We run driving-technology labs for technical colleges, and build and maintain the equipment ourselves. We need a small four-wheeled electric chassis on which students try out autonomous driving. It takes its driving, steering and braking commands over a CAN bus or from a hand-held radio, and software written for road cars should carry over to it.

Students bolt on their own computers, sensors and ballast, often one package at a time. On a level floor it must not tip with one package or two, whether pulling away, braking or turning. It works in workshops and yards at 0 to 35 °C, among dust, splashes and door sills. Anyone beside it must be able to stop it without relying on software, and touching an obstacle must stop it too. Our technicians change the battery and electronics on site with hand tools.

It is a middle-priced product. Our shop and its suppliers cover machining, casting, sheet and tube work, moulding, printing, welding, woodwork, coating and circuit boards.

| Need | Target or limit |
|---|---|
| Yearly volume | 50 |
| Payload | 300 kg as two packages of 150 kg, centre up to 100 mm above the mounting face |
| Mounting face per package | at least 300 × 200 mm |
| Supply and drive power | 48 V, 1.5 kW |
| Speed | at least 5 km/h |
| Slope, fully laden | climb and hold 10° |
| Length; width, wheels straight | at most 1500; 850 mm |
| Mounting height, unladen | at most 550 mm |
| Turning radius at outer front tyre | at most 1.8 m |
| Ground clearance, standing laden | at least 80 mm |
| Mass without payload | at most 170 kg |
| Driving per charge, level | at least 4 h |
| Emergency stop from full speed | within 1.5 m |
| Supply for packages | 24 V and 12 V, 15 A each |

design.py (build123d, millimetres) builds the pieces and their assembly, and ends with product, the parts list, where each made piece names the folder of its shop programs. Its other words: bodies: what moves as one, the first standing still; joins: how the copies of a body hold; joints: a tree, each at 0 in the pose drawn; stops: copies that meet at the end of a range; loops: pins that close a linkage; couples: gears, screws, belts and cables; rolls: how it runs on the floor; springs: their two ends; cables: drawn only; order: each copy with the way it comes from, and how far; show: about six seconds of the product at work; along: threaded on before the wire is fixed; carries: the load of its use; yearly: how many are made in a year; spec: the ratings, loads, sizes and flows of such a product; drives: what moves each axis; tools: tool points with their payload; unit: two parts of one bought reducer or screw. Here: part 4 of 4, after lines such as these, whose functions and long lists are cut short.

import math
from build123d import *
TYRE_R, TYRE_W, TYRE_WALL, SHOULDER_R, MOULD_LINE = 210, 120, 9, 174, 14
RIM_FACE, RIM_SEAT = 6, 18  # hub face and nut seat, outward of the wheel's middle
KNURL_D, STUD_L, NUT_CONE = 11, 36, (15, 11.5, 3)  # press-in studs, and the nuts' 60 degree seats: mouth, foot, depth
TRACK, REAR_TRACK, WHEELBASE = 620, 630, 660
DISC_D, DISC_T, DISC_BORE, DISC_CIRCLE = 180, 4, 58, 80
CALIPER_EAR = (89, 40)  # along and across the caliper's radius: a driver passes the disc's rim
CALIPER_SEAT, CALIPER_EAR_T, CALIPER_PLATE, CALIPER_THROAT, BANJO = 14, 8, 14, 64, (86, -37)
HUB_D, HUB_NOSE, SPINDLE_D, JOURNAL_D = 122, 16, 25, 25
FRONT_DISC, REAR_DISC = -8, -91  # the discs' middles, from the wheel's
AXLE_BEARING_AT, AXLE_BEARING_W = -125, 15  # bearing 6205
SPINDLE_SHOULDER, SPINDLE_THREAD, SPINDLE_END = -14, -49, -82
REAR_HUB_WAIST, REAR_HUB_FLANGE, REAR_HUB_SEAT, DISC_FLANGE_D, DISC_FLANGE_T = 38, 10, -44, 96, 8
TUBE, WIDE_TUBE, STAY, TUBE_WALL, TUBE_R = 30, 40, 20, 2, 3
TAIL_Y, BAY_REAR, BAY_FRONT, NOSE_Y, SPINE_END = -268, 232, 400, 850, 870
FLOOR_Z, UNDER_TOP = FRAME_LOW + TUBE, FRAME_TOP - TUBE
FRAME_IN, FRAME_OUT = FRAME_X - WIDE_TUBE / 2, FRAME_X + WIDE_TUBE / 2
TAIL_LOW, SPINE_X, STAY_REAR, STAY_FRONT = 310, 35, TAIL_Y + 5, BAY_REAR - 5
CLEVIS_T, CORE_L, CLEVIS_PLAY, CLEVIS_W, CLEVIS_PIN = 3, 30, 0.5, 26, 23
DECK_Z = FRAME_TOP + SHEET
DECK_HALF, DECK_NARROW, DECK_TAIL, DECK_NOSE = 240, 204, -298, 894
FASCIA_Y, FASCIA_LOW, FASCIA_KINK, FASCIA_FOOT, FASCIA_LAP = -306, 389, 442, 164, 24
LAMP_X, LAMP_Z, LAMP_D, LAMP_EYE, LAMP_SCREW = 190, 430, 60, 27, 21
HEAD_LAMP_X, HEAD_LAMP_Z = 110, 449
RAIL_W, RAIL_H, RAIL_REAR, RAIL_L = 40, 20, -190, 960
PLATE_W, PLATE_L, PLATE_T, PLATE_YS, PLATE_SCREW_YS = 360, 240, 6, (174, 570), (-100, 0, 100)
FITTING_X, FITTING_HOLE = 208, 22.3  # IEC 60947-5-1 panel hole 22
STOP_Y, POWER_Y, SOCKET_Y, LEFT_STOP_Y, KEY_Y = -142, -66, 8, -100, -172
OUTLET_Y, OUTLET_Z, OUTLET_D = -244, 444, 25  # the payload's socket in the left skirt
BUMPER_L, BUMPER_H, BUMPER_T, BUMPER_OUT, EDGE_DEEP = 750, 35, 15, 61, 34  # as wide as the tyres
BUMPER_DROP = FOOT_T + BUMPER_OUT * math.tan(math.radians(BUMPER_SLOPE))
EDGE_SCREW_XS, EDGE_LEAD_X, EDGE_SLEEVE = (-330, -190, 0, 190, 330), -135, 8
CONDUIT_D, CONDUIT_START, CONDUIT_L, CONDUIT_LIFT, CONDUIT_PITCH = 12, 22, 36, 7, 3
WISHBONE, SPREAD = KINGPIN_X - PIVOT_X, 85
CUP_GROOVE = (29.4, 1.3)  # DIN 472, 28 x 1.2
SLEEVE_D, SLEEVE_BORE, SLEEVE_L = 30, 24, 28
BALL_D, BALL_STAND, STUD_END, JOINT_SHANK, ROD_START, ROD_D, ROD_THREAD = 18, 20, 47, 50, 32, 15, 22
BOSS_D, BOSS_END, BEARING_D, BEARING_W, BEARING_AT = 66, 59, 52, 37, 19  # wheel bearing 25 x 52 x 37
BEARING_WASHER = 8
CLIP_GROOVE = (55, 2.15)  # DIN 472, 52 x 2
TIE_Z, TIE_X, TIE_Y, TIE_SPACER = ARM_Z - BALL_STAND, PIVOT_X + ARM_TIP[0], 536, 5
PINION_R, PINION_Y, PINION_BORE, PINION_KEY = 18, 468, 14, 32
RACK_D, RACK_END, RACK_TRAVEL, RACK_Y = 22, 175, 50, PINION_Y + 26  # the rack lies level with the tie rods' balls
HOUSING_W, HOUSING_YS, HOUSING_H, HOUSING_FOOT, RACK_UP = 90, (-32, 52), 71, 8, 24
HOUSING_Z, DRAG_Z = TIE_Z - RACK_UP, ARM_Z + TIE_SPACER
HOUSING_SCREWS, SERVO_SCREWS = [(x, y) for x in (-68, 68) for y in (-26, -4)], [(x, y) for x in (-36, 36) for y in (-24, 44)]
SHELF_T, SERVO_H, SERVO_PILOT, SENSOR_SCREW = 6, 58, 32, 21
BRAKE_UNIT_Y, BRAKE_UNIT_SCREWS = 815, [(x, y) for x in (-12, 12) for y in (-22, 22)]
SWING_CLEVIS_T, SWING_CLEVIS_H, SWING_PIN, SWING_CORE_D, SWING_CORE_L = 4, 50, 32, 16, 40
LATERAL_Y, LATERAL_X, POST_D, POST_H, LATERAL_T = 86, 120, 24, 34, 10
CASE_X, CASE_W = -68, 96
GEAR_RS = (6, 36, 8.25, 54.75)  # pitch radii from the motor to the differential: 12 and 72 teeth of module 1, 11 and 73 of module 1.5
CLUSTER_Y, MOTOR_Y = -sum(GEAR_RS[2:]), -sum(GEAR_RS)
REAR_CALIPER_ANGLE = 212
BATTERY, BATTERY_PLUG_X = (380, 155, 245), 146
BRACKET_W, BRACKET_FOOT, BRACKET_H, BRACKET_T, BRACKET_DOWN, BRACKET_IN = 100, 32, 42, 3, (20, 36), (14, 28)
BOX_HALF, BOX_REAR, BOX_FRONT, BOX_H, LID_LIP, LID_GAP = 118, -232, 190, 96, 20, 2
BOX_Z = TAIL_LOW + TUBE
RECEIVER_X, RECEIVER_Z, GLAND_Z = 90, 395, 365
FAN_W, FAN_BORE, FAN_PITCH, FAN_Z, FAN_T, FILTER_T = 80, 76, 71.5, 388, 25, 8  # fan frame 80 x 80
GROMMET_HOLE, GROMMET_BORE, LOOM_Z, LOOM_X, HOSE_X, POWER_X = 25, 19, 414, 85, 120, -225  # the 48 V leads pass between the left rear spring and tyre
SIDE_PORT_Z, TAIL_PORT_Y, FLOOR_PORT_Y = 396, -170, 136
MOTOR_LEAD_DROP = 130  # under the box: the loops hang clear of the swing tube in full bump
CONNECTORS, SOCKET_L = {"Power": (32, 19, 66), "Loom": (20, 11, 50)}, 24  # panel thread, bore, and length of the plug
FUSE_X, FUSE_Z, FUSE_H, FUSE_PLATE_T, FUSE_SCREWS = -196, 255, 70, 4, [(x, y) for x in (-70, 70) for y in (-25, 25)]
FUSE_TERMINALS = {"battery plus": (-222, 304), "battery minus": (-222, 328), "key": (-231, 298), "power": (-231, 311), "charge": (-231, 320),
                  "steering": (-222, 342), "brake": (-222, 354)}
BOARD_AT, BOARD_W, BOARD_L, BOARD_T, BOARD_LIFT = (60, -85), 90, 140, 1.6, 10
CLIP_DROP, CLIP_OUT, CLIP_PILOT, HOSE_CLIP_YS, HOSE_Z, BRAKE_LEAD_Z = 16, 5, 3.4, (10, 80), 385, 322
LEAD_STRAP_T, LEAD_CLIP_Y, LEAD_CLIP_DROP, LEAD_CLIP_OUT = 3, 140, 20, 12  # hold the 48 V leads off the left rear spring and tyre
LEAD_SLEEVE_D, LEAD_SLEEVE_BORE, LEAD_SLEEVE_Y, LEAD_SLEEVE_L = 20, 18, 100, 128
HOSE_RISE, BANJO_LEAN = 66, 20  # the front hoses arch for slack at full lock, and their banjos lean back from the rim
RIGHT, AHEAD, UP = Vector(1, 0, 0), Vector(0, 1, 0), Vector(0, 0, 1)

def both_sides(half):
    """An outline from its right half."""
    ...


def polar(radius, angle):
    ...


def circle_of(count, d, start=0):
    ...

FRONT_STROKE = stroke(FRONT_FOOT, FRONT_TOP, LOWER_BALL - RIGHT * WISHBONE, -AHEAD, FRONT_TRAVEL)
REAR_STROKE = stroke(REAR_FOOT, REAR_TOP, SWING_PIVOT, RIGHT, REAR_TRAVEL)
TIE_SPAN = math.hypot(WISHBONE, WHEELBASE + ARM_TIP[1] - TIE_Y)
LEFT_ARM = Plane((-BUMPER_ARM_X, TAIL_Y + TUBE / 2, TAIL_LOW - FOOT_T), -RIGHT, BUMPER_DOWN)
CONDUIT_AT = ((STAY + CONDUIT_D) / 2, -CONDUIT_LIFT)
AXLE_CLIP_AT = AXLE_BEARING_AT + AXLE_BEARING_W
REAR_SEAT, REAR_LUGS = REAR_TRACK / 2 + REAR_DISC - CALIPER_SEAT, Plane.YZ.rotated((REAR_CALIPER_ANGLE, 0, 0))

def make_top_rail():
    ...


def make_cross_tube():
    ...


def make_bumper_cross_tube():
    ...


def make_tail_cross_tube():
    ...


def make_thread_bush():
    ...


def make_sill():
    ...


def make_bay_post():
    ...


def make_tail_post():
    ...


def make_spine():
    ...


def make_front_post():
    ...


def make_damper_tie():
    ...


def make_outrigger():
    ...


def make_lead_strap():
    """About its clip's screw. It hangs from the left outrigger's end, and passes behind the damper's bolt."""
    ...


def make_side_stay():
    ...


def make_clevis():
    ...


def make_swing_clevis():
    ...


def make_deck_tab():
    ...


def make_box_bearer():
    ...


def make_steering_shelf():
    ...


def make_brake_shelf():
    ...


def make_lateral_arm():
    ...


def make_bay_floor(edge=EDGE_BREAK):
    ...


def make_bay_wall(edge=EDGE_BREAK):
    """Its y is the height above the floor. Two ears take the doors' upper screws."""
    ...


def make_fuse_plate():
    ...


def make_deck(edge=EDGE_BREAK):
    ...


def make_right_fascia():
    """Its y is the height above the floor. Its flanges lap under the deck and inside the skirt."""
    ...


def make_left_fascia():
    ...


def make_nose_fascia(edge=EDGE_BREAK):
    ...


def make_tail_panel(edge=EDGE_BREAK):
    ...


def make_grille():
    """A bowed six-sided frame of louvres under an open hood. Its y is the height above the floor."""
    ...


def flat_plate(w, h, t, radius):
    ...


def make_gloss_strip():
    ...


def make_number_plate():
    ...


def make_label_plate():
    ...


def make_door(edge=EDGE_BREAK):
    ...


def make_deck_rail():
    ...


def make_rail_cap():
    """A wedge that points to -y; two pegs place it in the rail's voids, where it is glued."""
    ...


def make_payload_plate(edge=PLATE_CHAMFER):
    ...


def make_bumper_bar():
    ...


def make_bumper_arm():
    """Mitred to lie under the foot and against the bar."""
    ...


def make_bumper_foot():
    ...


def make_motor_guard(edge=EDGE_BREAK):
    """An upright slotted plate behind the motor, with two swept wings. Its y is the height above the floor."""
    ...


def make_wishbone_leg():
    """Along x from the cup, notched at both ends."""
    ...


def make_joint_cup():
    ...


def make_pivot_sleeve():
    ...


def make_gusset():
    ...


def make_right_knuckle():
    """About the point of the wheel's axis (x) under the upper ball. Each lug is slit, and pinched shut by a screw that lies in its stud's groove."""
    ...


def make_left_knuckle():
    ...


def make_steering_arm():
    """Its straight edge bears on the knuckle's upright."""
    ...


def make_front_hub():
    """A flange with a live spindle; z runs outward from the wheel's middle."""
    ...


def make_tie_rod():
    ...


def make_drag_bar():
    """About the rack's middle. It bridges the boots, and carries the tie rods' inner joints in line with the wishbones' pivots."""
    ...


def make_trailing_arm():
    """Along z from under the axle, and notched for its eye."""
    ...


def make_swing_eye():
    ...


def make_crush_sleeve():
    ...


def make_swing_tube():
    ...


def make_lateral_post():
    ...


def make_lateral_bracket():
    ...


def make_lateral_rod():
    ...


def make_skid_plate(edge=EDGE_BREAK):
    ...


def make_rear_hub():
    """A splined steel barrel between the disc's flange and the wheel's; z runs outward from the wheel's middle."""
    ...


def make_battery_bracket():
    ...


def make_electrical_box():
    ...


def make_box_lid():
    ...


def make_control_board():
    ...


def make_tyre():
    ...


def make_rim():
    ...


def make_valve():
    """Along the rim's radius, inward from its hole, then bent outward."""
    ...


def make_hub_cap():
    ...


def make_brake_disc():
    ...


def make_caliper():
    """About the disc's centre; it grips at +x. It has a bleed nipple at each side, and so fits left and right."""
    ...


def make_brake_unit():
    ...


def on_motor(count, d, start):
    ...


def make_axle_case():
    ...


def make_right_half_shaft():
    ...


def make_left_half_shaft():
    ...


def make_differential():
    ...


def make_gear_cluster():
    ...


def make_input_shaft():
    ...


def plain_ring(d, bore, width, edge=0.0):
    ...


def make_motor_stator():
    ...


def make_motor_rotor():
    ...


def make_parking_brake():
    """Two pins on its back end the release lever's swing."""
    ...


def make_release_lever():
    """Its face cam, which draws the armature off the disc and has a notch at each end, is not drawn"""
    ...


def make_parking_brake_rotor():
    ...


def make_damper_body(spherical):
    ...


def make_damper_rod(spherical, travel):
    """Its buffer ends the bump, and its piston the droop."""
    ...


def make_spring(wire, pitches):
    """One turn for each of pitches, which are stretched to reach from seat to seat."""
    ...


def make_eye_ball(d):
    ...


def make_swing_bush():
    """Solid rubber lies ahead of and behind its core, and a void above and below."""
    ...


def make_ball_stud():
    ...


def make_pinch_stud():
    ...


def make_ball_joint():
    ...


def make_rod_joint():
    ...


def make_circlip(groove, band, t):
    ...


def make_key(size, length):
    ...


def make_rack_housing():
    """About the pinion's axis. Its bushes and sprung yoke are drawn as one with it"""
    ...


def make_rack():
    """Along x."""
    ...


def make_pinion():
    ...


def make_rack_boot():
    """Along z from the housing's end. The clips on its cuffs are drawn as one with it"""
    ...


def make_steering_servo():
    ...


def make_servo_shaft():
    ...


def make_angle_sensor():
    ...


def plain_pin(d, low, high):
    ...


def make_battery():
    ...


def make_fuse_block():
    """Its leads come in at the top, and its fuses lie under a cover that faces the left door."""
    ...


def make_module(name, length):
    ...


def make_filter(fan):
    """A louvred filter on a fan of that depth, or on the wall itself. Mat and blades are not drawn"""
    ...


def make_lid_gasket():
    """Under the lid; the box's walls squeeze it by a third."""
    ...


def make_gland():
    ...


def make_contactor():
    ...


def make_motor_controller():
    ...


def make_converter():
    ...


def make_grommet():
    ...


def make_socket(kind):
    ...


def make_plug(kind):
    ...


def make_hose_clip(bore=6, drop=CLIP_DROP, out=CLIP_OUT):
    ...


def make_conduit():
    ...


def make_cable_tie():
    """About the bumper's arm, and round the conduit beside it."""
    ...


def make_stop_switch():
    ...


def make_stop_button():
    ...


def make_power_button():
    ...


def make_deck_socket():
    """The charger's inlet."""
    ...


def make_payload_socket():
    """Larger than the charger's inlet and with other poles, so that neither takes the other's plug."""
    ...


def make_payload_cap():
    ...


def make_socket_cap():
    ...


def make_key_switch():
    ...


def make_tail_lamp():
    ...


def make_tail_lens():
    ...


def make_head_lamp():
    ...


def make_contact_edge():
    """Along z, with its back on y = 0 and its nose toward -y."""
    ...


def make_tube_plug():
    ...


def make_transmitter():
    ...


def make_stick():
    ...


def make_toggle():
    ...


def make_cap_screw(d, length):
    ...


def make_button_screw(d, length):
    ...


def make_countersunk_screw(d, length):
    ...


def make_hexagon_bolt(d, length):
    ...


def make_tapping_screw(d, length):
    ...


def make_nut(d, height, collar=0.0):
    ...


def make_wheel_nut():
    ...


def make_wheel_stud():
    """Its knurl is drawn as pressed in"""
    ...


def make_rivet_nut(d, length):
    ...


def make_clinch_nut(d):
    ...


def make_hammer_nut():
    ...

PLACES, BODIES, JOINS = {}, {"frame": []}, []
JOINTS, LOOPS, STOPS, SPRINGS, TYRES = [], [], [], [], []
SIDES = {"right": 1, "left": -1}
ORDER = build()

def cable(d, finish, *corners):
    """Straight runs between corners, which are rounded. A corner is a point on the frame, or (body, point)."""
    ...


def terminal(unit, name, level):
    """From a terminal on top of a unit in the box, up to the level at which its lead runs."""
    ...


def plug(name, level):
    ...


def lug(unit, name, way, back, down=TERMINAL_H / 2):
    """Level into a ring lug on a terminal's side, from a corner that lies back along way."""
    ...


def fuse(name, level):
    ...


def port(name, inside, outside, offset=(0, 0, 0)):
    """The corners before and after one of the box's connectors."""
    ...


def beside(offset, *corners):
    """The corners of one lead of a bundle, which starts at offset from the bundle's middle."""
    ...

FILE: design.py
def harness():
    z, side, pitch = LOOM_Z, SIDE_PORT_Z, 3.7
    under_deck, pack, servo, brake_top = DECK_Z - 36, FLOOR_Z + BATTERY[2] + 9, HOUSING_Z + HOUSING_H, FLOOR_Z + SHELF_T + 60
    driver, clipped, post, fuses = servo + 80, BOX_Z + STAY / 2 - CLIP_DROP, SPINE_X + TUBE / 2 + CLIP_OUT, FUSE_Z + FUSE_H / 2
    axle = lambda *point: ("rear axle", point)
    link = lambda d, finish, level, a, b, *via: cable(d, finish, *a[0](*a[1:], level), *[(x, y, level) for x, y in via], *reversed(b[0](*b[1:], level)))
    relay = lambda name: (terminal, "Safety relay", name)
    along_posts = lambda s, level: [(s * post, WHEELBASE + k * (SPREAD + 40), level) for k in (-1, 1)]
    conduit = [LEFT_ARM.from_local_coords((*CONDUIT_AT, far)) for far in (CONDUIT_START - 12, CONDUIT_START + CONDUIT_L + 12)]
    rear_edge = (EDGE_LEAD_X, TAIL_Y + TUBE / 2 - BUMPER_OUT + 2, TAIL_LOW - BUMPER_DROP)
    front_edge = (EDGE_LEAD_X, SPINE_END + TUBE / 2 + BUMPER_OUT - 2, FLOOR_Z + BUMPER_DROP)

    def power(across, up):
        """From the fuse block, through the bay wall and the power connector, into the box."""
        *_, bend, wall = beside((0, across * pitch, up * pitch), *port("power", 0, -POWER_X - BOX_HALF), (POWER_X, BAY_REAR + 10, side))
        x, y = wall.X, 279 + up * pitch
        return [(x, y, fuses), (x, y, wall.Z), wall, bend]

    def forward(angle, end):
        """From the front connector, by a loop in the wheel arch and over the battery, to the front bay."""
        return beside((0, *polar(2.5, angle)), *port("front", 60, 72), (190, -62, 352), (186, -20, 338), (184, 30, 352), (180, 28, 419), (127, 84, 419), (127, 190, 419),
                      (HOSE_X, 222, z + 4), (HOSE_X, 335, z + 4), (LOOM_X, 380, z), (LOOM_X, end, z))

    head_lamps, edge, bus = forward(30, 470), forward(150, 440), forward(270, 420)
    leads = [
        # 48 V
        *[cable(7, finish, *fuse(name, pack), (BATTERY_PLUG_X, FUSE_TERMINALS[name][1], pack)) for name, finish in (("battery plus", "red"), ("battery minus", "black"))],
        cable(7, "red", *power(1, -1), *lug("Main contactor", "in", -AHEAD, 32 - pitch, 5.2)),
        link(7, "red", 422, (terminal, "Main contactor", "out"), (terminal, "Contactor", "in")),
        link(7, "red", 422, (terminal, "Contactor", "out"), (terminal, "Motor controller", "plus")),
        cable(7, "red", *power(-1, -1), *lug("Contactor", "out", AHEAD, 32 - pitch, 5.2)),  # back to the steering's fuse
        cable(7, "black", *power(-1, 1), port("power", 98, 0, (0, -pitch, pitch))[0], (-20, 16, side + pitch), *lug("Motor controller", "minus", AHEAD, 16)),
        cable(7, "black", *power(1, 1), port("power", 92, 0, (0, pitch, pitch))[0], *lug("Converter", "in", -RIGHT, 20)),  # two fused pairs, for both converters
        link(4, "red", 396, (terminal, "Converter", "in"), (terminal, "Vehicle converter", "in")),
        cable(12, "black", *terminal("Motor controller", "phases", 424), *port("phases", 84, MOTOR_LEAD_DROP), axle(80, 30, 164), axle(80, MOTOR_Y + 37, 172)),
        cable(5, "red", *fuse("steering", 402), (4 - LOOM_X, 342, 402), (4 - LOOM_X, 388, z), (4 - LOOM_X, PINION_Y + 12, z), (4 - LOOM_X, PINION_Y + 12, driver)),
        cable(5, "red", *fuse("brake", 402), (-4 - LOOM_X, 354, 402), (-4 - LOOM_X, 388, z), (-4 - LOOM_X, 494, z), (-56, 512, 400), *along_posts(-1, BRAKE_LEAD_Z)[:1],
              (-post, BRAKE_UNIT_Y, BRAKE_LEAD_Z), (-post, BRAKE_UNIT_Y, brake_top - 3)),
        # key, power button and charging socket to the fuse block; payload socket to converter and board
        cable(4, "black", *fuse("key", 426), (-LOOM_X, 298, 426), (-LOOM_X, 250, z), (-LOOM_X, 212, z), (-128, 204, 428), (-128, -100, 428), (-170, -150, 416),
              (-FITTING_X, KEY_Y, 416), (-FITTING_X, KEY_Y, under_deck)),
        cable(4, "black", *fuse("power", 426), (LOOM_X - 4, 311, 426), (LOOM_X - 4, 250, z), (LOOM_X - 4, 206, z), (125, 198, 429), (125, -10, 429), (170, -46, 418),
              (FITTING_X, POWER_Y, 418), (FITTING_X, POWER_Y, under_deck)),
        cable(5, "black", *fuse("charge", 426), (LOOM_X + 4, 320, 426), (LOOM_X + 4, 250, z), (LOOM_X + 4, 214, z), (132, 206, 430), (132, 90, 430), (FITTING_X, 70, 420),
              (FITTING_X, SOCKET_Y, 416), (FITTING_X, SOCKET_Y, under_deck)),
        cable(7, "black", *terminal("Converter", "payload", side + 6), (4, -10, side + 6), *port("payload", 122, 104, (0, -1.5, 0)), (-222, OUTLET_Y, side), (-222, OUTLET_Y, OUTLET_Z - 9)),
        cable(3, "black", *plug("payload CAN", side - 8), (30, -127, side - 8), (-30, -127, side - 8), *port("payload", 50, 111, (0, 3.5, 0)), (-229, -200, side),
              (-210, OUTLET_Y, side + 14), (-210, OUTLET_Y, OUTLET_Z - 9)),
        # 12 V
        link(4, "red", 392, (terminal, "Vehicle converter", "board"), (plug, "supply")),
        link(4, "red", 416, (terminal, "Vehicle converter", "relay"), relay("supply")),
        cable(3, "red", *terminal("Safety relay", "fan", FAN_Z + 4), (0, BOX_REAR + 14, FAN_Z + 4), (0, BOX_REAR, FAN_Z + 4)),
        # stop circuit
        cable(5, "black", *terminal("Safety relay", "stop", side), *port("right", 32, 72, (0, -2.5, 0)), (196, -205, 350), (200, -120, 284), (200, -60, 304),
              (FITTING_X, STOP_Y, 384), (FITTING_X, STOP_Y, under_deck)),
        cable(3, "black", *terminal("Safety relay", "left stop", 388), (20, -181, 388), (-30, -178, 388), *port("left", 50, 60, (0, 0.5, -3.5)), (-205, -145, 414),
              (-FITTING_X, LEFT_STOP_Y, 420), (-FITTING_X, LEFT_STOP_Y, under_deck)),
        cable(4, "black", *terminal("Safety relay", "rear edge", side + 6), (-20, -185, side + 6), *port("left", 50, 68, (0, -2.5, 0)), (-186, -200, 300), (-150, -262, 296), *conduit,
              (EDGE_LEAD_X, rear_edge[1] + 22, rear_edge[2]), rear_edge),
        cable(4, "black", *terminal("Safety relay", "front edge", edge[0].Z), *edge, (LOOM_X, 470, z - 12), (-30, 496, z - 8), *along_posts(-1, z)[:1], (-post, 858, z), (-post, 858, 300),
              (EDGE_LEAD_X, front_edge[1] - 50, front_edge[2]), front_edge),
        link(3, "black", 388, relay("output"), (plug, "stop")),
        link(3, "black", 388, relay("rear signal"), (plug, "rear edge")),
        link(3, "black", 402, relay("front signal"), (plug, "front edge")),
        link(4, "black", 412, relay("contactors"), (terminal, "Main contactor", "coil"), (-4, 104)),
        link(3, "black", 408, (terminal, "Main contactor", "mirror"), (terminal, "Contactor", "mirror")),
        link(3, "black", 408, (plug, "contactor"), (terminal, "Contactor", "coil")),
        cable(4, "black", *plug("parking brake", 408), (10, 116, 408), *port("brake", 68, 100), axle(-130, 70, 240), axle(-130, MOTOR_Y + 42, 240)),
        # signals and lamps
        link(3, "black", 402, (plug, "drive CAN"), (terminal, "Motor controller", "CAN")),
        cable(3, "black", *plug("receiver", 384), (84, -158, 384), (RECEIVER_X, -180, 384), *[(RECEIVER_X, BOX_REAR + y, level) for y, level in ((28, GLAND_Z), (-34, GLAND_Z), (-34, RECEIVER_Z - 6), (-12, RECEIVER_Z - 6))]),
        cable(5, "black", *terminal("Motor controller", "sensors", 402), *port("sensors", 62, MOTOR_LEAD_DROP), axle(40, 30, 164), axle(40, MOTOR_Y + 37, 172)),
        cable(3, "black", *[axle(x, MOTOR_Y - r, 240) for x, r in ((-135, 42), (-135, 62), (10, 62), (10, 44))]),
        cable(3, "black", *plug("right lamp", side), (76, -148, side), *port("right", 38, 66, (0, 2.5, 0)), (190, -160, 424), (LAMP_X, -230, LAMP_Z), (LAMP_X, FASCIA_Y + 14, LAMP_Z)),
        cable(3, "black", *plug("left lamp", side + 8), (-20, -150, side + 8), *port("left", 50, 66, (0, 2.5, 0)), (-190, -176, 428), (-LAMP_X, -230, LAMP_Z), (-LAMP_X, FASCIA_Y + 14, LAMP_Z)),
        cable(4, "black", *plug("head lamps", head_lamps[0].Z), (58, -53, head_lamps[0].Z), *head_lamps, (LOOM_X, 500, z + 5), *along_posts(1, z),
              (HEAD_LAMP_X, DECK_NOSE - 16, z + 5), (HEAD_LAMP_X, DECK_NOSE - 16, HEAD_LAMP_Z - 6)),
        cable(3, "black", (HEAD_LAMP_X - 6, DECK_NOSE - 16, HEAD_LAMP_Z), (6 - HEAD_LAMP_X, DECK_NOSE - 16, HEAD_LAMP_Z)),
        cable(4, "black", *plug("front CAN", bus[0].Z - 2), (52, -35, bus[0].Z - 2), *bus, (40, PINION_Y + 34, 384), (-76, PINION_Y + 34, 384), (-76, PINION_Y + 34, driver)),
        cable(4, "black", (-70, PINION_Y + 20, driver - 6), (-40, PINION_Y, driver - 10), (-15, PINION_Y, driver - 10)),
        cable(4, "black", (-70, PINION_Y + 42, driver - 6), (post, PINION_Y + 42, driver - 6), *along_posts(1, BRAKE_LEAD_Z)[:1], (post, 800, BRAKE_LEAD_Z), (post, 800, 180), (40, 800, 180)),
    ]
    for name, s in SIDES.items():  # brake hoses
        knuckle, x, outlet, (radius, banjo) = f"{name} knuckle", s * HOSE_X, (6 * s - 14, BRAKE_UNIT_Y - 8 - 8 * s), BANJO
        ends = [axle(*(UP * TYRE_R + Vector(s * (REAR_TRACK / 2 + REAR_DISC + banjo), radius, -off).rotate(Axis.X, REAR_CALIPER_ANGLE))) for off in (60, 7)]
        leads.append(cable(6, "black", (*outlet, brake_top), (*outlet, HOSE_Z), (s * post, 775, HOSE_Z), *along_posts(s, HOSE_Z)[:1], (x, 510, 396), (x, 440, z - 4), (x, 216, z - 4),
                           (s * 134, 186, 390), (s * 148, 150, 364), *[(s * (FRAME_IN + CLIP_OUT), y, clipped) for y in (115, -20)], (s * 180, -90, 322),
                           (s * 202, -236, 322), (s * 204, -196, 240), *ends))
        union, caliper = (s * 18, BRAKE_UNIT_Y + 20), Vector(s * (TRACK / 2 + FRONT_DISC + banjo), WHEELBASE + radius, TYRE_R)
        leads.append(cable(6, "black", (*union, brake_top), (*union, brake_top + HOSE_RISE), (s * 120, union[1], brake_top + HOSE_RISE),
                           *[(knuckle, caliper + UP.rotate(Axis.X, BANJO_LEAN) * off) for off in (HOSE_RISE, 7)]))
    return leads


def copies(name, piece):
    return [place * piece for place in PLACES[name]]


if __name__ == "__main__":
    assembly = Compound(children=[
        *copies("Sill", make_sill()),  # Sill
        *copies("Cross tube", make_cross_tube()),  # Cross tube
        *copies("Spine", make_spine()),  # Spine
        *copies("Bumper cross tube", make_bumper_cross_tube()),  # Bumper cross tube
        *copies("Thread bush", make_thread_bush()),  # Thread bush
        *copies("Brake shelf", make_brake_shelf()),  # Brake shelf
        *copies("Bay post", make_bay_post()),  # Bay post
        *copies("Front post", make_front_post()),  # Front post
        *copies("Damper tie", make_damper_tie()),  # Damper tie
        *copies("Clevis", make_clevis()),  # Clevis
        *copies("Swing clevis", make_swing_clevis()),  # Swing clevis
        *copies("Lateral arm", make_lateral_arm()),  # Lateral arm
        *copies("Lateral post", make_lateral_post()),  # Lateral post
        *copies("Steering shelf", make_steering_shelf()),  # Steering shelf
        *copies("Top rail", make_top_rail()),  # Top rail
        *copies("Tail post", make_tail_post()),  # Tail post
        *copies("Outrigger", make_outrigger()),  # Outrigger
        *copies("Lead strap", make_lead_strap()),  # Lead strap
        *copies("Deck tab", make_deck_tab()),  # Deck tab
        *copies("Tail cross tube", make_tail_cross_tube()),  # Tail cross tube
        *copies("Side stay", make_side_stay()),  # Side stay
        *copies("Box bearer", make_box_bearer()),  # Box bearer
        *copies("Bay floor", make_bay_floor()),  # Bay floor
        *copies("Bay wall", make_bay_wall()),  # Bay wall

        *copies("Fuse plate", make_fuse_plate()),  # Fuse plate
        *copies("Rivet nut M6", make_rivet_nut(6, 14.5)),  # Rivet nut M6
        *copies("Clinch nut M6", make_clinch_nut(6)),  # Clinch nut M6
        *copies("Clinch nut M5", make_clinch_nut(5)),  # Clinch nut M5
        *copies("Grommet", make_grommet()),  # Grommet
        *copies("Hose clip", make_hose_clip()),  # Hose clip
        *copies("Lead clip", make_hose_clip(LEAD_SLEEVE_D, LEAD_CLIP_DROP, LEAD_CLIP_OUT)),  # Lead clip
        *copies("Lead sleeve", plain_ring(LEAD_SLEEVE_D, LEAD_SLEEVE_BORE, LEAD_SLEEVE_L)),  # Lead sleeve
        *copies("Tapping screw 4.2x13", make_tapping_screw(4.2, 13)),  # Tapping screw 4.2x13
        *copies("Right knuckle", make_right_knuckle()),  # Right knuckle
        *copies("Wheel bearing outer", plain_ring(BEARING_D, 40.1, BEARING_W, 0.5)),  # Wheel bearing outer
        *copies("Wheel bearing inner", plain_ring(40, JOURNAL_D, BEARING_W, 0.5)),  # Wheel bearing inner
        *copies("Bearing circlip", make_circlip(CLIP_GROOVE[0], 4.7, 2)),  # Bearing circlip
        *copies("Front hub", make_front_hub()),  # Front hub
        *copies("Wheel stud", make_wheel_stud()),  # Wheel stud
        *copies("Brake disc", make_brake_disc()),  # Brake disc
        *copies("Button screw M6x12", make_button_screw(6, 12)),  # Button screw M6x12
        *copies("Bearing washer", plain_ring(34, 17, BEARING_WASHER)),  # Bearing washer
        *copies("Lock nut M16", make_nut(16, 14.8, 4.8)),  # Lock nut M16
        *copies("Caliper", make_caliper()),  # Caliper
        *copies("Cap screw M8x30", make_cap_screw(8, 30)),  # Cap screw M8x30
        *copies("Cap screw M8x35", make_cap_screw(8, 35)),  # Cap screw M8x35
        *copies("Joint cup", make_joint_cup()),  # Joint cup
        *copies("Wishbone leg", make_wishbone_leg()),  # Wishbone leg
        *copies("Pivot sleeve", make_pivot_sleeve()),  # Pivot sleeve
        *copies("Gusset", make_gusset()),  # Gusset
        *copies("Pivot bush", plain_ring(SLEEVE_BORE + 0.04, 15.05, SLEEVE_L, 0.5)),  # Pivot bush
        *copies("Pivot bush core", plain_ring(15, 10.1, CORE_L, 0.5)),  # Pivot bush core
        *copies("Ball joint", make_ball_joint()),  # Ball joint
        *copies("Ball joint stud", make_pinch_stud()),  # Ball joint stud
        *copies("Joint circlip", make_circlip(CUP_GROOVE[0], 2.9, 1.2)),  # Joint circlip
        *copies("Lock nut M10", make_nut(10, 8.4, 3)),  # Lock nut M10
        *copies("Steering arm", make_steering_arm()),  # Steering arm
        *copies("Cap screw M8x22", make_cap_screw(8, 22)),  # Cap screw M8x22
        *copies("Hexagon bolt M10x50", make_hexagon_bolt(10, 50)),  # Hexagon bolt M10x50
        *copies("Front damper body", make_damper_body(False)),  # Front damper body
        *copies("Front damper rod", make_damper_rod(False, FRONT_STROKE)),  # Front damper rod
        *copies("Front spring", make_spring(8.5, [11, 16, 18, 18, 18, 18, 18, 16, 11])),  # Front spring
        *copies("Left knuckle", make_left_knuckle()),  # Left knuckle
        *copies("Rack housing", make_rack_housing()),  # Rack housing
        *copies("Rack boot", make_rack_boot()),  # Rack boot
        *copies("Rack", make_rack()),  # Rack
        *copies("Pinion", make_pinion()),  # Pinion
        *copies("Drag bar", make_drag_bar()),  # Drag bar
        *copies("Hexagon bolt M10x30", make_hexagon_bolt(10, 30)),  # Hexagon bolt M10x30
        *copies("Cap screw M6x16", make_cap_screw(6, 16)),  # Cap screw M6x16
        *copies("Steering servo", make_steering_servo()),  # Steering servo
        *copies("Steering servo shaft", make_servo_shaft()),  # Steering servo shaft
        *copies("Pinion key", make_key(5, PINION_KEY)),  # Pinion key
        *copies("Sensor magnet", plain_pin(6, 0, 3)),  # Sensor magnet
        *copies("Cap screw M6x50", make_cap_screw(6, 50)),  # Cap screw M6x50
        *copies("Angle sensor", make_angle_sensor()),  # Angle sensor
        *copies("Cap screw M4x10", make_cap_screw(4, 10)),  # Cap screw M4x10
        *copies("Tie rod", make_tie_rod()),  # Tie rod
        *copies("Rod joint", make_rod_joint()),  # Rod joint
        *copies("Rod joint stud", make_ball_stud()),  # Rod joint stud
        *copies("Thin nut M10", make_nut(10, 5)),  # Thin nut M10
        *copies("Left-hand rod joint", make_rod_joint()),  # Left-hand rod joint
        *copies("Left-hand rod joint stud", make_ball_stud()),  # Left-hand rod joint stud
        *copies("Left-hand nut M10", make_nut(10, 5)),  # Left-hand nut M10
        *copies("Joint spacer", plain_ring(16, 10.2, TIE_SPACER)),  # Joint spacer
        *copies("Brake unit", make_brake_unit()),  # Brake unit
        *copies("Button screw M6x16", make_button_screw(6, 16)),  # Button screw M6x16
        *copies("Axle case", make_axle_case()),  # Axle case
        *copies("Differential", make_differential()),  # Differential
        *copies("Gear cluster", make_gear_cluster()),  # Gear cluster
        *copies("Input shaft", make_input_shaft()),  # Input shaft
        *copies("Right half shaft", make_right_half_shaft()),  # Right half shaft
        *copies("Left half shaft", make_left_half_shaft()),  # Left half shaft
        *copies("Axle bearing", plain_ring(52, 25.02, AXLE_BEARING_W, 0.5)),  # Axle bearing
        *copies("Axle circlip", make_circlip(CLIP_GROOVE[0], 4.7, 2)),  # Axle circlip
        *copies("Axle seal", plain_ring(52, 35.02, 7)),  # Axle seal
        *copies("Axle spacer", plain_ring(35, 25.02, REAR_DISC - DISC_T / 2 - AXLE_CLIP_AT, 0.5)),  # Axle spacer
        *copies("Motor stator", make_motor_stator()),  # Motor stator
        *copies("Motor rotor", make_motor_rotor()),  # Motor rotor
        *copies("Cap screw M6x120", make_cap_screw(6, 120)),  # Cap screw M6x120
        *copies("Parking brake", make_parking_brake()),  # Parking brake
        *copies("Parking brake rotor", make_parking_brake_rotor()),  # Parking brake rotor
        *copies("Release lever", make_release_lever()),  # Release lever
        *copies("Swing tube", make_swing_tube()),  # Swing tube
        *copies("Trailing arm", make_trailing_arm()),  # Trailing arm
        *copies("Crush sleeve", make_crush_sleeve()),  # Crush sleeve
        *copies("Swing eye", make_swing_eye()),  # Swing eye
        *copies("Lateral bracket", make_lateral_bracket()),  # Lateral bracket
        *copies("Skid plate", make_skid_plate()),  # Skid plate
        *copies("Swing bush", make_swing_bush()),  # Swing bush
        *copies("Swing bush core", plain_ring(SWING_CORE_D, 10.1, SWING_CORE_L, 0.5)),  # Swing bush core
        *copies("Hexagon bolt M10x65", make_hexagon_bolt(10, 65)),  # Hexagon bolt M10x65
        *copies("Lateral rod", make_lateral_rod()),  # Lateral rod
        *copies("Rear damper body", make_damper_body(True)),  # Rear damper body
        *copies("Rear damper rod", make_damper_rod(True, REAR_STROKE)),  # Rear damper rod
        *copies("Rear spring", make_spring(7, [8, 9, 10, 10, 13, 16, 17, 17, 17, 16, 10])),  # Rear spring
        *copies("Rear damper ball", make_eye_ball(20)),  # Rear damper ball
        *copies("Rear hub", make_rear_hub()),  # Rear hub
        *copies("Washer M16", plain_ring(30, 17, 3)),  # Washer M16
        *copies("Battery", make_battery()),  # Battery
        *copies("Battery bracket", make_battery_bracket()),  # Battery bracket
        *copies("Button screw M6x10", make_button_screw(6, 10)),  # Button screw M6x10
        *copies("Bumper foot", make_bumper_foot()),  # Bumper foot
        *copies("Bumper arm", make_bumper_arm()),  # Bumper arm
        *copies("Bumper bar", make_bumper_bar()),  # Bumper bar
        *copies("Tube plug", make_tube_plug()),  # Tube plug
        *copies("Contact edge", make_contact_edge()),  # Contact edge
        *copies("Button screw M5x8", make_button_screw(5, 8)),  # Button screw M5x8
        *copies("Motor guard", make_motor_guard()),  # Motor guard
        *copies("Conduit", make_conduit()),  # Conduit
        *copies("Cable tie", make_cable_tie()),  # Cable tie
        *copies("Black screw M6x8", make_button_screw(6, 8)),  # Black screw M6x8
        *copies("Deck", make_deck()),  # Deck
        *copies("Right fascia", make_right_fascia()),  # Right fascia
        *copies("Left fascia", make_left_fascia()),  # Left fascia
        *copies("Nose fascia", make_nose_fascia()),  # Nose fascia
        *copies("Tail lamp", make_tail_lamp()),  # Tail lamp
        *copies("Tail lens", make_tail_lens()),  # Tail lens
        *copies("Tapping screw 2.9x9.5", make_tapping_screw(2.9, 9.5)),  # Tapping screw 2.9x9.5
        *copies("Head lamp", make_head_lamp()),  # Head lamp
        *copies("Thin nut M12", make_nut(12, 6)),  # Thin nut M12
        *copies("Stop switch", make_stop_switch()),  # Stop switch
        *copies("Stop button", make_stop_button()),  # Stop button
        *copies("Power button", make_power_button()),  # Power button
        *copies("Key switch", make_key_switch()),  # Key switch
        *copies("Deck socket", make_deck_socket()),  # Deck socket
        *copies("Socket cap", make_socket_cap()),  # Socket cap
        *copies("Payload socket", make_payload_socket()),  # Payload socket
        *copies("Payload cap", make_payload_cap()),  # Payload cap
        *copies("Panel nut M22", make_nut(22, 4)),  # Panel nut M22
        *copies("Label plate", make_label_plate()),  # Label plate
        *copies("Deck rail", make_deck_rail()),  # Deck rail
        *copies("Button screw M8x20", make_button_screw(8, 20)),  # Button screw M8x20
        *copies("Hammer nut", make_hammer_nut()),  # Hammer nut
        *copies("Rail cap", make_rail_cap()),  # Rail cap
        *copies("Payload plate", make_payload_plate()),  # Payload plate
        *copies("Countersunk screw M6x16", make_countersunk_screw(6, 16)),  # Countersunk screw M6x16
        *copies("Door", make_door()),  # Door
        *copies("Electrical box", make_electrical_box()),  # Electrical box
        *copies("Standoff", plain_ring(4.2, 3, BOARD_LIFT)),  # Standoff
        *copies("Loom socket", make_socket("Loom")),  # Loom socket
        *copies("Power socket", make_socket("Power")),  # Power socket
        *copies("Cable gland", make_gland()),  # Cable gland
        *copies("Panel nut M12", make_nut(12, 4)),  # Panel nut M12
        *copies("Panel nut M20", make_nut(20, 4)),  # Panel nut M20
        *copies("Panel nut M32", make_nut(32, 4)),  # Panel nut M32
        *copies("Panel nut M25", make_nut(25, 4)),  # Panel nut M25
        *copies("Clinch nut M4", make_clinch_nut(4)),  # Clinch nut M4
        *copies("Fuse block", make_fuse_block()),  # Fuse block
        *copies("Button screw M4x8", make_button_screw(4, 8)),  # Button screw M4x8
        *copies("Filter fan", make_filter(FAN_T)),  # Filter fan
        *copies("Outlet filter", make_filter(0)),  # Outlet filter
        *copies("Cap screw M4x35", make_cap_screw(4, 35)),  # Cap screw M4x35
        *copies("Main contactor", make_contactor()),  # Main contactor
        *copies("Contactor", make_contactor()),  # Contactor
        *copies("Motor controller", make_motor_controller()),  # Motor controller
        *copies("Converter", make_converter()),  # Converter
        *copies("Vehicle converter", make_module("Vehicle converter", 100)),  # Vehicle converter
        *copies("Safety relay", make_module("Safety relay", 104)),  # Safety relay
        *copies("Control board", make_control_board()),  # Control board
        *copies("Cap screw M3x8", make_cap_screw(3, 8)),  # Cap screw M3x8
        *copies("Receiver", flat_plate(40, 24, 12, 2)),  # Receiver
        *copies("Box lid", make_box_lid()),  # Box lid
        *copies("Lid gasket", make_lid_gasket()),  # Lid gasket
        *copies("Loom plug", make_plug("Loom")),  # Loom plug
        *copies("Power plug", make_plug("Power")),  # Power plug
        *copies("Tail panel", make_tail_panel()),  # Tail panel
        *copies("Grille", make_grille()),  # Grille
        *copies("Number plate", make_number_plate()),  # Number plate
        *copies("Gloss strip", make_gloss_strip()),  # Gloss strip
        *copies("Washer M6", plain_ring(12, 6.4, 1.6)),  # Washer M6
        *copies("Cap screw M6x20", make_cap_screw(6, 20)),  # Cap screw M6x20
        *copies("Rim", make_rim()),  # Rim
        *copies("Tyre", make_tyre()),  # Tyre
        *copies("Valve", make_valve()),  # Valve
        *copies("Wheel nut", make_wheel_nut()),  # Wheel nut
        *copies("Hub cap", make_hub_cap()),  # Hub cap
        *copies("Transmitter", make_transmitter()),  # Transmitter
        *copies("Transmitter screen", flat_plate(40, 70, 1, 2)),  # Transmitter screen
        *copies("Transmitter stick", make_stick()),  # Transmitter stick
        *copies("Transmitter toggle", make_toggle()),  # Transmitter toggle
    ])

BLACK, SILVER, RED = "#17181c paint", "#c2c9d6 paint", "#c01822 paint"
S235, S355, DC01, ALLOY = "mild steel S235", "structural steel S355", "steel DC01", "aluminium 6061-T6"


def thread(d, start, end, male=False, pitch=None, **more):
    return {"male": male, "d": d, "pitch": pitch or {4: 0.7, 5: 0.8, 6: 1, 8: 1.25, 10: 1.5, 12: 1.75, 16: 2}[d], "from": start, "to": end, **more}


def disc_threads(low, high):
    return [thread(6, (x, y, low), (x, y, high)) for x, y in circle_of(4, DISC_CIRCLE)]


def turnbuckle_threads(span):
    length = span - 2 * ROD_START
    return [thread(10, (0, 0, 0), (0, 0, ROD_THREAD)), thread(10, (0, 0, length), (0, 0, length - ROD_THREAD), hand="left")]


def made(material, finish, *names, **more):
    return {name: {"folder": name.lower().replace(" ", "_"), "material": material, "finish": finish, **more} for name in names}


def bought(name, material, finish, grams, **more):
    return {"bought": name, "material": material, "finish": finish, "grams": grams, **more}


WHEEL = "scooter wheel: cast rim 10 x 3.5, 4 x 100, with tubeless tyre 120/70-10 54J, 212 kg"
AXLE = "electric cart transaxle: two-stage gearbox 40:1 with differential, 250 N m, splined 25 mm half shafts, bearings 6205 located both ways, spacers and lip seals"
MOTOR = "brushless motor 48 V 1500 W, 3000 rpm, 4.8 N m rated, 20 N m peak, with Hall sensors, encoder and thermistor"
PARKING = "spring-applied motor brake 103 mm, 6 N m, released by 12 V 20 W, with hand release lever and its switch"
SERVO = "steering servo 48 V 250 W with CAN driver and worm gearbox 60:1, 33 N m, 50 rpm"
STEERING = "steering rack 350 mm between eyes, 113 mm a turn, 100 mm stroke, 3 kN: hardened rack and pinion, two bushes, sprung yoke, greased, with clipped boots"
# A helper spring keeps each spring seated in droop. It is shut at ride height, and drawn as part of the upper seat
COIL_OVER = {"Front": "coil-over damper 220 mm with bushed eyes, spring 120 N/mm, free length 153, and helper spring",
             "Rear": "coil-over damper 220 mm with spherical eyes, spring 35 N/mm, free length 157, and helper spring"}
# The joints' boots are not drawn
BALL_JOINT, ROD_JOINT = "ball joint cartridge 28 x 20 with boot, grooved 16 mm pinch stud", "track rod end M10 with boot, stud M10"
LEFT_JOINT = "track rod end M10 left-hand with boot, stud M10"
BUSH, SWING_BUSH = "bonded suspension bush 10 x 24 x 30", "voided trailing arm bush 10 x 44 x 40, 1200 N/mm along the arm, 120 N/mm across the voids"
STOP = "emergency stop button 22 mm, 32 mm head, twist release, 2 NC, 5 A"
SOCKET, OUTLET = "flanged charging socket 22 mm, 3 poles 20 A, IP67, with cap", "round panel socket 25 mm, 7 poles 20 A, IP67, with cap"
LAMP, RADIO = "LED tail lamp 60 mm, red, 12 V 2 W", "two-stick radio transmitter 2.4 GHz with its own battery"
WHEEL_BEARING = "sealed double-row taper roller wheel bearing 25 x 52 x 37"
STUD_THREAD = [thread(10, (0, 0, BALL_STAND), (0, 0, STUD_END), True)]

product = {
    "name": "Drive-by-wire teaching chassis",
    "yearly": 50,
    "pieces": {
        **made(S235, BLACK, "Top rail", "Cross tube", "Bumper cross tube", "Sill", "Bay post", "Tail post", "Spine", "Front post", "Damper tie", "Outrigger", "Lead strap",
               "Side stay", "Tail cross tube", "Thread bush", "Deck tab", "Box bearer", "Steering shelf", "Brake shelf", "Fuse plate", "Bumper bar", "Bumper arm",
               "Swing clevis", "Skid plate", "Battery bracket"),
        **made(S355, BLACK, "Wishbone leg", "Joint cup", "Pivot sleeve", "Gusset", "Trailing arm", "Swing tube", "Swing eye", "Lateral arm", "Lateral post",
               "Lateral bracket", "Clevis", "Bumper foot", "Crush sleeve"),
        **made(DC01, SILVER, "Deck", "Right fascia", "Left fascia", "Nose fascia", "Bay floor", "Bay wall"),
        **made(DC01, BLACK, "Tail panel"),
        **made(S235, "#2a2b2e paint", "Motor guard"),
        **made(DC01, "#fa6a14 paint", "Door"),
        **made(DC01, "#8d8676 paint", "Electrical box", "Box lid"),
        **made("PA12", "#15171e plastic", "Grille"),
        **made("PA12", "#2c2c33 plastic", "Rail cap"),
        **made("acrylic", "#101014 plastic", "Gloss strip"),
        **made("acrylic", "#fa8a24 plastic", "Label plate"),
        **made("aluminium 5052-H32", "#f2f5f0 paint", "Number plate"),
        **made("aluminium 6063-T6", "aluminium", "Deck rail"),
        **made(ALLOY, "#101218 paint", "Payload plate"),
        **made(ALLOY, "aluminium", "Right knuckle", "Left knuckle"),
        **made("steel C45", "zinc steel", "Rear hub", threads=disc_threads(REAR_DISC + DISC_T / 2, REAR_DISC + DISC_T / 2 + DISC_FLANGE_T)),
        **made("steel C45", "zinc steel", "Front hub", threads=[*disc_threads(FRONT_DISC + DISC_T / 2, RIM_FACE), thread(16, (0, 0, SPINDLE_THREAD), (0, 0, SPINDLE_END), True)]),
        **made(S355, RED, "Steering arm"),
        **made(S355, "zinc steel", "Drag bar"),
        **made("steel C45", "zinc steel", "Tie rod", threads=turnbuckle_threads(TIE_SPAN)),
        **made("steel C45", "zinc steel", "Lateral rod", threads=turnbuckle_threads(2 * LATERAL_X)),
        **made("FR4", "green plastic", "Control board"),
        "Rim": bought(WHEEL, "aluminium A356", "aluminium", 2100, inside="black paint"),
        "Tyre": bought(WHEEL, "rubber", "#33353b rubber", 2600),
        "Valve": bought(WHEEL, "rubber", "black rubber", 12),
        "Tube plug": bought("ribbed end plug for tube 35 x 15 x 2", "LDPE", "black plastic", 3),
        "Joint spacer": bought("steel distance ring 10 x 16 x 5", S235, "zinc steel", 4.7),
        "Hub cap": bought("wheel centre cap 50 mm", "ABS", "chrome", 15),
        "Brake disc": bought("brake disc 180 x 4, bore 58, 4 holes on 80", "stainless steel 420", "blackened steel", 640),
        "Caliper": bought("hydraulic scooter brake caliper with pads, 25 mm piston, bleed nipples and banjo M10 x 1", "aluminium A356", BLACK, 480),
        "Brake unit": bought("electrohydraulic brake unit 48 V 150 W, CAN, relief valve set to 24 bar, four ports, two pressure sensors", ALLOY, "aluminium", 1500,
                             threads=[thread(6, (x, y, 0), (x, y, 14)) for x, y in BRAKE_UNIT_SCREWS]),
        "Axle case": bought(AXLE, "cast steel", BLACK, 5900,
                            threads=[*[thread(6, (CASE_X + s * CASE_W / 2, y, z), (CASE_X + s * (CASE_W / 2 - 6), y, z)) for s in (1, -1) for y, z in on_motor(4, 90, 45)],
                                     *[thread(8, *[REAR_LUGS.from_local_coords((CALIPER_EAR[0], k * CALIPER_EAR[1], s * x)) for x in (REAR_SEAT, REAR_SEAT - CALIPER_PLATE)])
                                       for s in (1, -1) for k in (1, -1)]]),
        "Differential": bought(AXLE, "case-hardening steel 16MnCr5", "steel", 1820),
        "Gear cluster": bought(AXLE, "case-hardening steel 16MnCr5", "steel", 540),
        "Input shaft": bought(AXLE, "case-hardening steel 16MnCr5", "steel", 170),
        **{f"{side} half shaft": bought(AXLE, "alloy steel 42CrMo4", "steel", grams, threads=[thread(16, (0, 0, HUB_NOSE - 2), (0, 0, 40), True)]) for side, grams in (("Right", 1410), ("Left", 930))},
        "Axle bearing": bought(AXLE, "bearing steel 100Cr6", "steel", 130),
        "Axle circlip": bought(AXLE, "spring steel", "blackened steel", 8.2),  # DIN 472, 52 x 2
        "Axle seal": bought(AXLE, "rubber NBR", "black rubber", 12),
        "Axle spacer": bought(AXLE, "steel C45", "steel", 62),
        "Motor stator": bought(MOTOR, "aluminium A380", BLACK, 3700),
        "Motor rotor": bought(MOTOR, "steel C45", "steel", 1700),
        "Parking brake": bought(PARKING, S235, "blackened steel", 1800),
        "Parking brake rotor": bought(PARKING, S235, "steel", 200),
        "Release lever": bought(PARKING, S235, "blackened steel", 75),
        "Rack housing": bought(STEERING, "aluminium A380", "aluminium", 900, threads=[thread(6, (x, y, HOUSING_H), (x, y, HOUSING_H - 10)) for x, y in SERVO_SCREWS]),
        "Rack": bought(STEERING, "alloy steel 42CrMo4", "steel", 1170, threads=[thread(10, (x, 0, DRAG_Z - TIE_Z), (x, 0, -12)) for x in (RACK_END, -RACK_END)]),
        "Pinion": bought(STEERING, "case-hardening steel 16MnCr5", "steel", 255),
        "Rack boot": bought(STEERING, "rubber EPDM", "black rubber", 18),
        "Steering servo": bought(SERVO, "aluminium A380", "dark grey paint", 2600, threads=[thread(4, (0, y, SERVO_H), (0, y, SERVO_H - 8)) for y in (SENSOR_SCREW, -SENSOR_SCREW)]),
        "Steering servo shaft": bought(SERVO, "steel C45", "steel", 240),
        "Angle sensor": bought("absolute magnetic angle sensor, 14 bit, CAN, 12 V 0.3 W", "PBT-GF30", "black plastic", 30),
        "Sensor magnet": {"bought": "MAGNET 6x3"},  # N35, magnetised across its diameter
        "Pinion key": bought("parallel key DIN 6885 A 5 x 5 x 32", "steel C45", "steel", 6),
        **{f"{end} damper body": bought(name, S235, BLACK, 340) for end, name in COIL_OVER.items()},
        **{f"{end} damper rod": bought(name, "steel C45", "blackened steel", 210) for end, name in COIL_OVER.items()},
        **{f"{end} spring": bought(name, "spring steel", RED, grams) for (end, name), grams in zip(COIL_OVER.items(), (480, 430))},
        "Rear damper ball": bought(COIL_OVER["Rear"], "bearing steel 100Cr6", "steel", 28),
        "Ball joint": bought(BALL_JOINT, "steel C45", "zinc steel", 75),
        "Ball joint stud": bought(BALL_JOINT, "alloy steel 42CrMo4", "steel", 75),
        "Rod joint": bought(ROD_JOINT, "steel C45", "zinc steel", 70, threads=[thread(10, (18, 0, 0), (JOINT_SHANK, 0, 0), True)]),
        "Rod joint stud": bought(ROD_JOINT, "alloy steel 42CrMo4", "steel", 50, threads=STUD_THREAD),
        "Left-hand rod joint": bought(LEFT_JOINT, "steel C45", "zinc steel", 70, threads=[thread(10, (18, 0, 0), (JOINT_SHANK, 0, 0), True, hand="left")]),
        "Left-hand rod joint stud": bought(LEFT_JOINT, "alloy steel 42CrMo4", "steel", 50, threads=STUD_THREAD),
        "Left-hand nut M10": bought("thin hexagon nut DIN 439 M10 left-hand", "zinc steel", "zinc steel", 6, threads=[thread(10, (0, 0, 0), (0, 0, 5), hand="left")]),
        "Pivot bush": bought(BUSH, S235, "blackened steel", 28),
        "Pivot bush core": bought(BUSH, S235, "zinc steel", 22),
        "Swing bush": bought(SWING_BUSH, "rubber", "black rubber", 45),
        "Swing bush core": bought(SWING_BUSH, S235, "zinc steel", 38),
        "Wheel bearing outer": bought(WHEEL_BEARING, "bearing steel 100Cr6", "steel", 190),
        "Wheel bearing inner": bought(WHEEL_BEARING, "bearing steel 100Cr6", "steel", 160),
        "Bearing washer": bought("hardened distance ring 17 x 34 x 8", "steel C45", "blackened steel", 42),
        "Bearing circlip": bought("bore circlip DIN 472 52 x 2, groove 55 x 2.15", "spring steel", "blackened steel", 8.2, flexible=True),
        "Joint circlip": bought("bore circlip DIN 472 28 x 1.2, groove 29.4 x 1.3", "spring steel", "blackened steel", 1.8, flexible=True),
        "Battery": bought("lithium iron phosphate battery 48 V 40 Ah with management board, protection and thermistor", DC01, "#23406e paint", 20000,
                          threads=[thread(6, (s * BATTERY[0] / 2, y, z), (s * (BATTERY[0] / 2 - 12), y, z)) for s in (1, -1) for y, z in both_sides([BRACKET_IN])]),
        "Fuse block": bought("fuse block 58 V, splash-proof, with minus bar, ignition relay and charging diode: 60 A main, 4 x 15 A, 2 x 2 A", "PBT-GF30 V0", "black plastic", 380),
        "Main contactor": bought("sealed contactor 48 V 100 A with mirror contact, coil 12 V 6 W", "PBT-GF30 V0", "black plastic", 200),
        "Contactor": bought("sealed contactor 48 V 100 A with mirror contact and precharge resistor, coil 12 V 6 W", "PBT-GF30 V0", "black plastic", 210),
        "Motor controller": bought("brushless motor controller 48 V, 40 A rated, phase current limited to 45 A, inhibit input, CAN", ALLOY, "aluminium", 950),
        "Converter": bought("isolated DC converter 48 V to 24 V 15 A and 12 V 15 A, each output fused and short-circuit proof", ALLOY, "aluminium", 520),
        "Vehicle converter": bought("DC converter 48 V to 12 V 6 A, short-circuit proof", ALLOY, "aluminium", 130),
        "Safety relay": bought("safety relay module 12 V for a two-channel stop button and two 8.2 kOhm edges, force-guided contacts 6 A, feedback loop", "PA6-GF30 V0", "yellow plastic", 110),
        "Filter fan": bought("filter fan 80 x 80, 12 V 2.2 W, 30 m3/h through its mat, IP54", "PBT-GF30 V0", "black plastic", 100),
        "Outlet filter": bought("louvred outlet filter 80 x 80, IP54", "PBT-GF30 V0", "black plastic", 26),
        "Lid gasket": bought("self-adhesive closed-cell EPDM foam tape 9 x 3", "foam", "black rubber", 5),
        "Cable gland": {"bought": "GLAND M12"},
        "Conduit": bought("corrugated cable conduit 12 mm", "PA6", "black plastic", 2),
        "Cable tie": bought("cable tie 3.6 x 140", "PA6", "black plastic", 0.6, flexible=True),
        "Receiver": bought("radio receiver 2.4 GHz, SBUS, 5 V 0.3 W", "ABS", "black plastic", 12),
        # Each place has a keying of its own. Contacts and seals are not drawn: the leads run straight through, and the coupling ring is one with the plug
        **{f"{kind} {half}": bought(f"keyed round {half} M{d}, IP67, {rating}", "PA6-GF30 V0", "black plastic", grams, threads=threads)
           for kind, d, rating, weights in (("Power", CONNECTORS["Power"][0], "3 contacts 63 A and 4 of 20 A", (45, 85)), ("Loom", CONNECTORS["Loom"][0], "up to 9 contacts, 15 A", (15, 28)))
           for half, grams, threads in zip(("socket", "plug"), weights, ([thread(d, (0, 0, 0), (0, 0, -10), True, 1.5), thread(d - 4, (0, 0, -5), (0, 0, -12), pitch=1)],
                                                                         [thread(d - 4, (0, 0, -6), (0, 0, -11), True, 1)]))},
        **{f"Panel nut M{d}": bought(f"panel nut M{d} x 1.5", "brass C360", "nickel", grams, threads=[thread(d, (0, 0, 0), (0, 0, 4), pitch=1.5)])
           for d, grams in ((12, 5), (20, 6), (25, 10), (32, 11))},
        "Hose clip": bought("rubber-lined P-clip DIN 3016, 6 x 12", "mild steel", "blackened steel", 5),
        "Lead clip": bought("rubber-lined P-clip DIN 3016, 20 x 12", "mild steel", "blackened steel", 12),
        "Lead sleeve": bought("abrasion sleeve for cables, 20 x 18, 128 long", "PA6", "black plastic", 9),
        "Grommet": bought("rubber grommet for a 25 mm hole, 25 x 19, 1.5 mm panel", "rubber EPDM", "black rubber", 3),
        "Stop switch": bought(STOP, "stainless steel 304", "stainless steel", 45, threads=[thread(22, (0, 0, 0), (0, 0, -14), True, 1)]),
        "Stop button": bought(STOP, ALLOY, RED, 20),
        **{piece: bought(name, material, finish, 45, threads=[thread(22, (0, 0, 0), (0, 0, -14), True, 1)]) for piece, name, material, finish in (
            ("Power button", "latching steel push button 22 mm, 48 V 5 A", "stainless steel 304", "stainless steel"),
            ("Key switch", "key switch 22 mm, 48 V 5 A, with key", "zinc", "black plastic"))},
        "Deck socket": bought(SOCKET, "zinc", "chrome", 45),
        "Payload socket": bought(OUTLET, "PA6-GF30 V0", "black plastic", 35, threads=[thread(OUTLET_D, (0, 0, 0), (0, 0, -14), True, 1.5)]),
        "Payload cap": bought(OUTLET, "TPE", "black plastic", 6),
        "Socket cap": bought(SOCKET, "TPE", "black plastic", 6),
        "Panel nut M22": bought("panel nut M22 x 1", "brass C360", "nickel", 6, threads=[thread(22, (0, 0, 0), (0, 0, 4), pitch=1)]),
        "Tail lamp": bought(LAMP, "ABS", "#26262b plastic", 18),
        "Tail lens": bought(LAMP, "PC", "#a0141e plastic", 10),
        "Head lamp": bought("LED head lamp 32 mm, white, 12 V 3 W, stem M12", "PC", "white plastic", 20, threads=[thread(12, (0, 0, 0), (0, 0, -22), True)]),
        "Contact edge": bought("safety contact edge 35 x 34 x 750 with end caps, 8.2 kOhm", "rubber EPDM", "#1c2436 rubber", 610,
                               threads=[thread(5, (0, 0, x), (0, -8, x)) for x in EDGE_SCREW_XS]),
        "Transmitter": bought(RADIO, "ABS", "#23252e plastic", 700),
        "Transmitter screen": bought(RADIO, "acrylic", "#b9bfd0 plastic", 20),
        "Transmitter stick": bought(RADIO, ALLOY, "aluminium", 8),
        "Transmitter toggle": bought(RADIO, "brass C360", "chrome", 3),
        "Rivet nut M6": bought("blind rivet nut M6, reduced head, sheet 0.5-3, steel", "zinc steel", "zinc steel", 3.4, threads=[thread(6, (0, 0, -7.4), (0, 0, -13.9))]),
        "Hammer nut": bought("quarter-turn slot nut M6 with round neck, for slot 8", "mild steel", "zinc steel", 4.6, threads=[thread(6, (0, 0, 2.2), (0, 0, -5))]),
        **{f"{kind} {size}": {"bought": f"{standard} {size}"} for kind, standard, sizes in (
            ("Cap screw", "ISO4762", "M3x8 M4x10 M4x35 M6x16 M6x50 M6x120 M8x22 M8x30 M8x35"), ("Button screw", "ISO7380", "M4x8 M6x10 M6x12 M6x16 M8x20"),
            ("Countersunk screw", "ISO10642", "M6x16"), ("Hexagon bolt", "ISO4017", "M10x30 M10x50 M10x65"), ("Tapping screw", "TAPPING", "2.9x9.5 4.2x13"),
            ("Lock nut", "ISO7040", "M10 M16"), ("Thin nut", "ISO4035", "M10 M12"), ("Washer", "ISO7089", "M6 M16"), ("Clinch nut", "CLINCH", "M4 M5 M6")) for size in sizes.split()},
        "Black screw M6x8": {"bought": "ISO7380 M6x8", "finish": "blackened steel"},
        "Cap screw M6x20": {"bought": "ISO4762 M6x20", "finish": "stainless steel"},
        "Button screw M5x8": {"bought": "ISO7380 M5x8", "finish": "stainless steel"},
        "Wheel stud": bought("knurled press-in wheel stud M10 x 1.25 x 36, class 10.9", "alloy steel 42CrMo4", "zinc steel", 30, threads=[thread(10, (0, 0, -10), (0, 0, -STUD_L), True, 1.25)]),
        "Wheel nut": bought("domed wheel nut M10 x 1.25 with 60 degree cone seat, class 10", "steel C45", "chrome", 19, threads=[thread(10, (0, 0, -NUT_CONE[2]), (0, 0, 16), pitch=1.25)]),
        "Standoff": {"bought": "STANDOFF M3x10"},
    },
    "bodies": BODIES,
    # The lateral rod's stud and the screws of discs, calipers, motor, brakes and steering are set in thread locker, which is not listed
    "joins": JOINS,
    "joints": JOINTS,
    "loops": LOOPS,
    "stops": STOPS,
    "springs": SPRINGS,
    "couples": [
        {"follows": "pinion", "drive": "steering", "ratio": -math.degrees(1 / PINION_R), "between": ["Pinion-1", "Rack-1"], "unit": True},
        # Straight running. In a bend the differential lets the wheels differ, and turns at their mean
        *[{"follows": f"{side} rear wheel", "drive": "differential", "ratio": 1, "between": [f"{side.title()} half shaft-1", "Differential-1"], "unit": True} for side in SIDES],
        {"follows": "gear cluster", "drive": "differential", "ratio": -GEAR_RS[3] / GEAR_RS[2], "between": ["Gear cluster-1", "Differential-1"], "unit": True},
        {"follows": "motor rotor", "drive": "gear cluster", "ratio": -GEAR_RS[1] / GEAR_RS[0], "between": ["Input shaft-1", "Gear cluster-1"], "unit": True},
    ],
    "rolls": {"along": AHEAD, "wheels": TYRES, "driven_by": "right rear wheel"},  # both rear wheels drive
    # 5.9 km/h forward and 2 in reverse, ramped at 1 m/s2. The current limit holds the pull to 950 N and the relief valve the braking to 1300 N,
    # so that it does not tip on level ground with 150 kg on either plate or on both, its centre up to 100 above them.
    "drives": [
        {"joint": "differential", "by": ["Motor stator-1", "Motor rotor-1"], "rated": 180, "peak": 200, "speed": 450, "brake": True},
        {"joint": "steering", "by": ["Steering servo-1", "Steering servo shaft-1"], "rated": 1650, "peak": 2200, "speed": 94},
    ],
    "tools": [{"on": f"Payload plate-{n}", "at": [0, y, DECK_Z + RAIL_H + PLATE_T], "payload_kg": 150} for n, y in enumerate(PLATE_YS, 1)],
    "carries": [{"on": ["Payload plate-1", "Payload plate-2"], "newtons": 2940}],
    # 48 V, 60 A, 10 mm2: battery, main fuse, main contactor, contactor, motor controller (37 A), and 3 x 6 mm2 to the motor (45 A peak).
    #   The precharge resistor bridges only the second contactor, which the board closes a second after the first; with the first open, both drives are dead.
    #   Behind both, a third core returns to the fuse block, and through 15 A feeds the steering servo (7 A, 10 peak).
    #   The motor's Hall sensors, encoder and thermistor, and the release lever's switch, which inhibits the drive, return in one screened cable.
    # 48 V behind the ignition relay: brake unit (4 A, fuse 15), payload converter (12 A, fuse 15), vehicle converter (1.2 A, fuse 2).
    #   Key switch and power button, in series behind 2 A, close that relay. The charging socket (10 A, fuse 15) lies behind a diode, so its poles are dead.
    # 24 V and 12 V, 15 A each, fused in the payload converter: payload socket alone, through 4 x 1.5 mm2, 105 C.
    # 12 V, 6 A, from the vehicle converter, 4.2 A drawn: control board, which makes 5 V and 3.3 V, safety relay, fan.
    # Safety relay. In: both stop buttons, in series on two channels (four cores each, watched for cross faults), both contact edges, both contactors' mirror contacts.
    #   Out: the main contactor's coil (0.5 A), and the feed of the board's two coil outputs; two signal contacts tell the board which edge was touched.
    #   A stop thus cuts drive and steering twice over and sets the parking brake, without the processor; board and brake unit stay alive. The power button resets it.
    # Board outputs, two cores each: contactor coil 0.5 A, parking brake coil 1.7 A, tail lamps, head lamps. Board input: receiver.
    # CAN: motor controller, payload socket, and steering servo, which passes it and 12 V on to angle sensor and brake unit. Board and brake unit end the bus with 120 Ohm.
    "cables": harness(),
    "order": ORDER,
    "show": [
        {"light": True, "seconds": 0.3},
        {"move": {"differential": 180}, "seconds": 1.4},
        {"move": {"steering": RACK_TRAVEL}, "seconds": 0.7},
        {"move": {"steering": RACK_TRAVEL, "rear axle.turn": -10.5, "right lower wishbone": 13.5, "left lower wishbone": 13.5}, "seconds": 0.6},
        {"move": {"steering": -RACK_TRAVEL, "rear axle.lean": -2.3}, "seconds": 1.3},
        {"move": {"steering": 0, "rear axle.lean": 2.3, "right lower wishbone": 0}, "seconds": 0.6},
        {"move": {"rear axle.turn": 0, "rear axle.lean": 0, "right lower wishbone": 0, "left lower wishbone": 0}, "seconds": 0.6},
        {"move": {"differential": 0}, "seconds": 1.2},
        {"move": {"stop button": 4}, "seconds": 0.3},
    ],
    "spec": {"grams": 135000, "volts": 48, "watts": 1500},
}
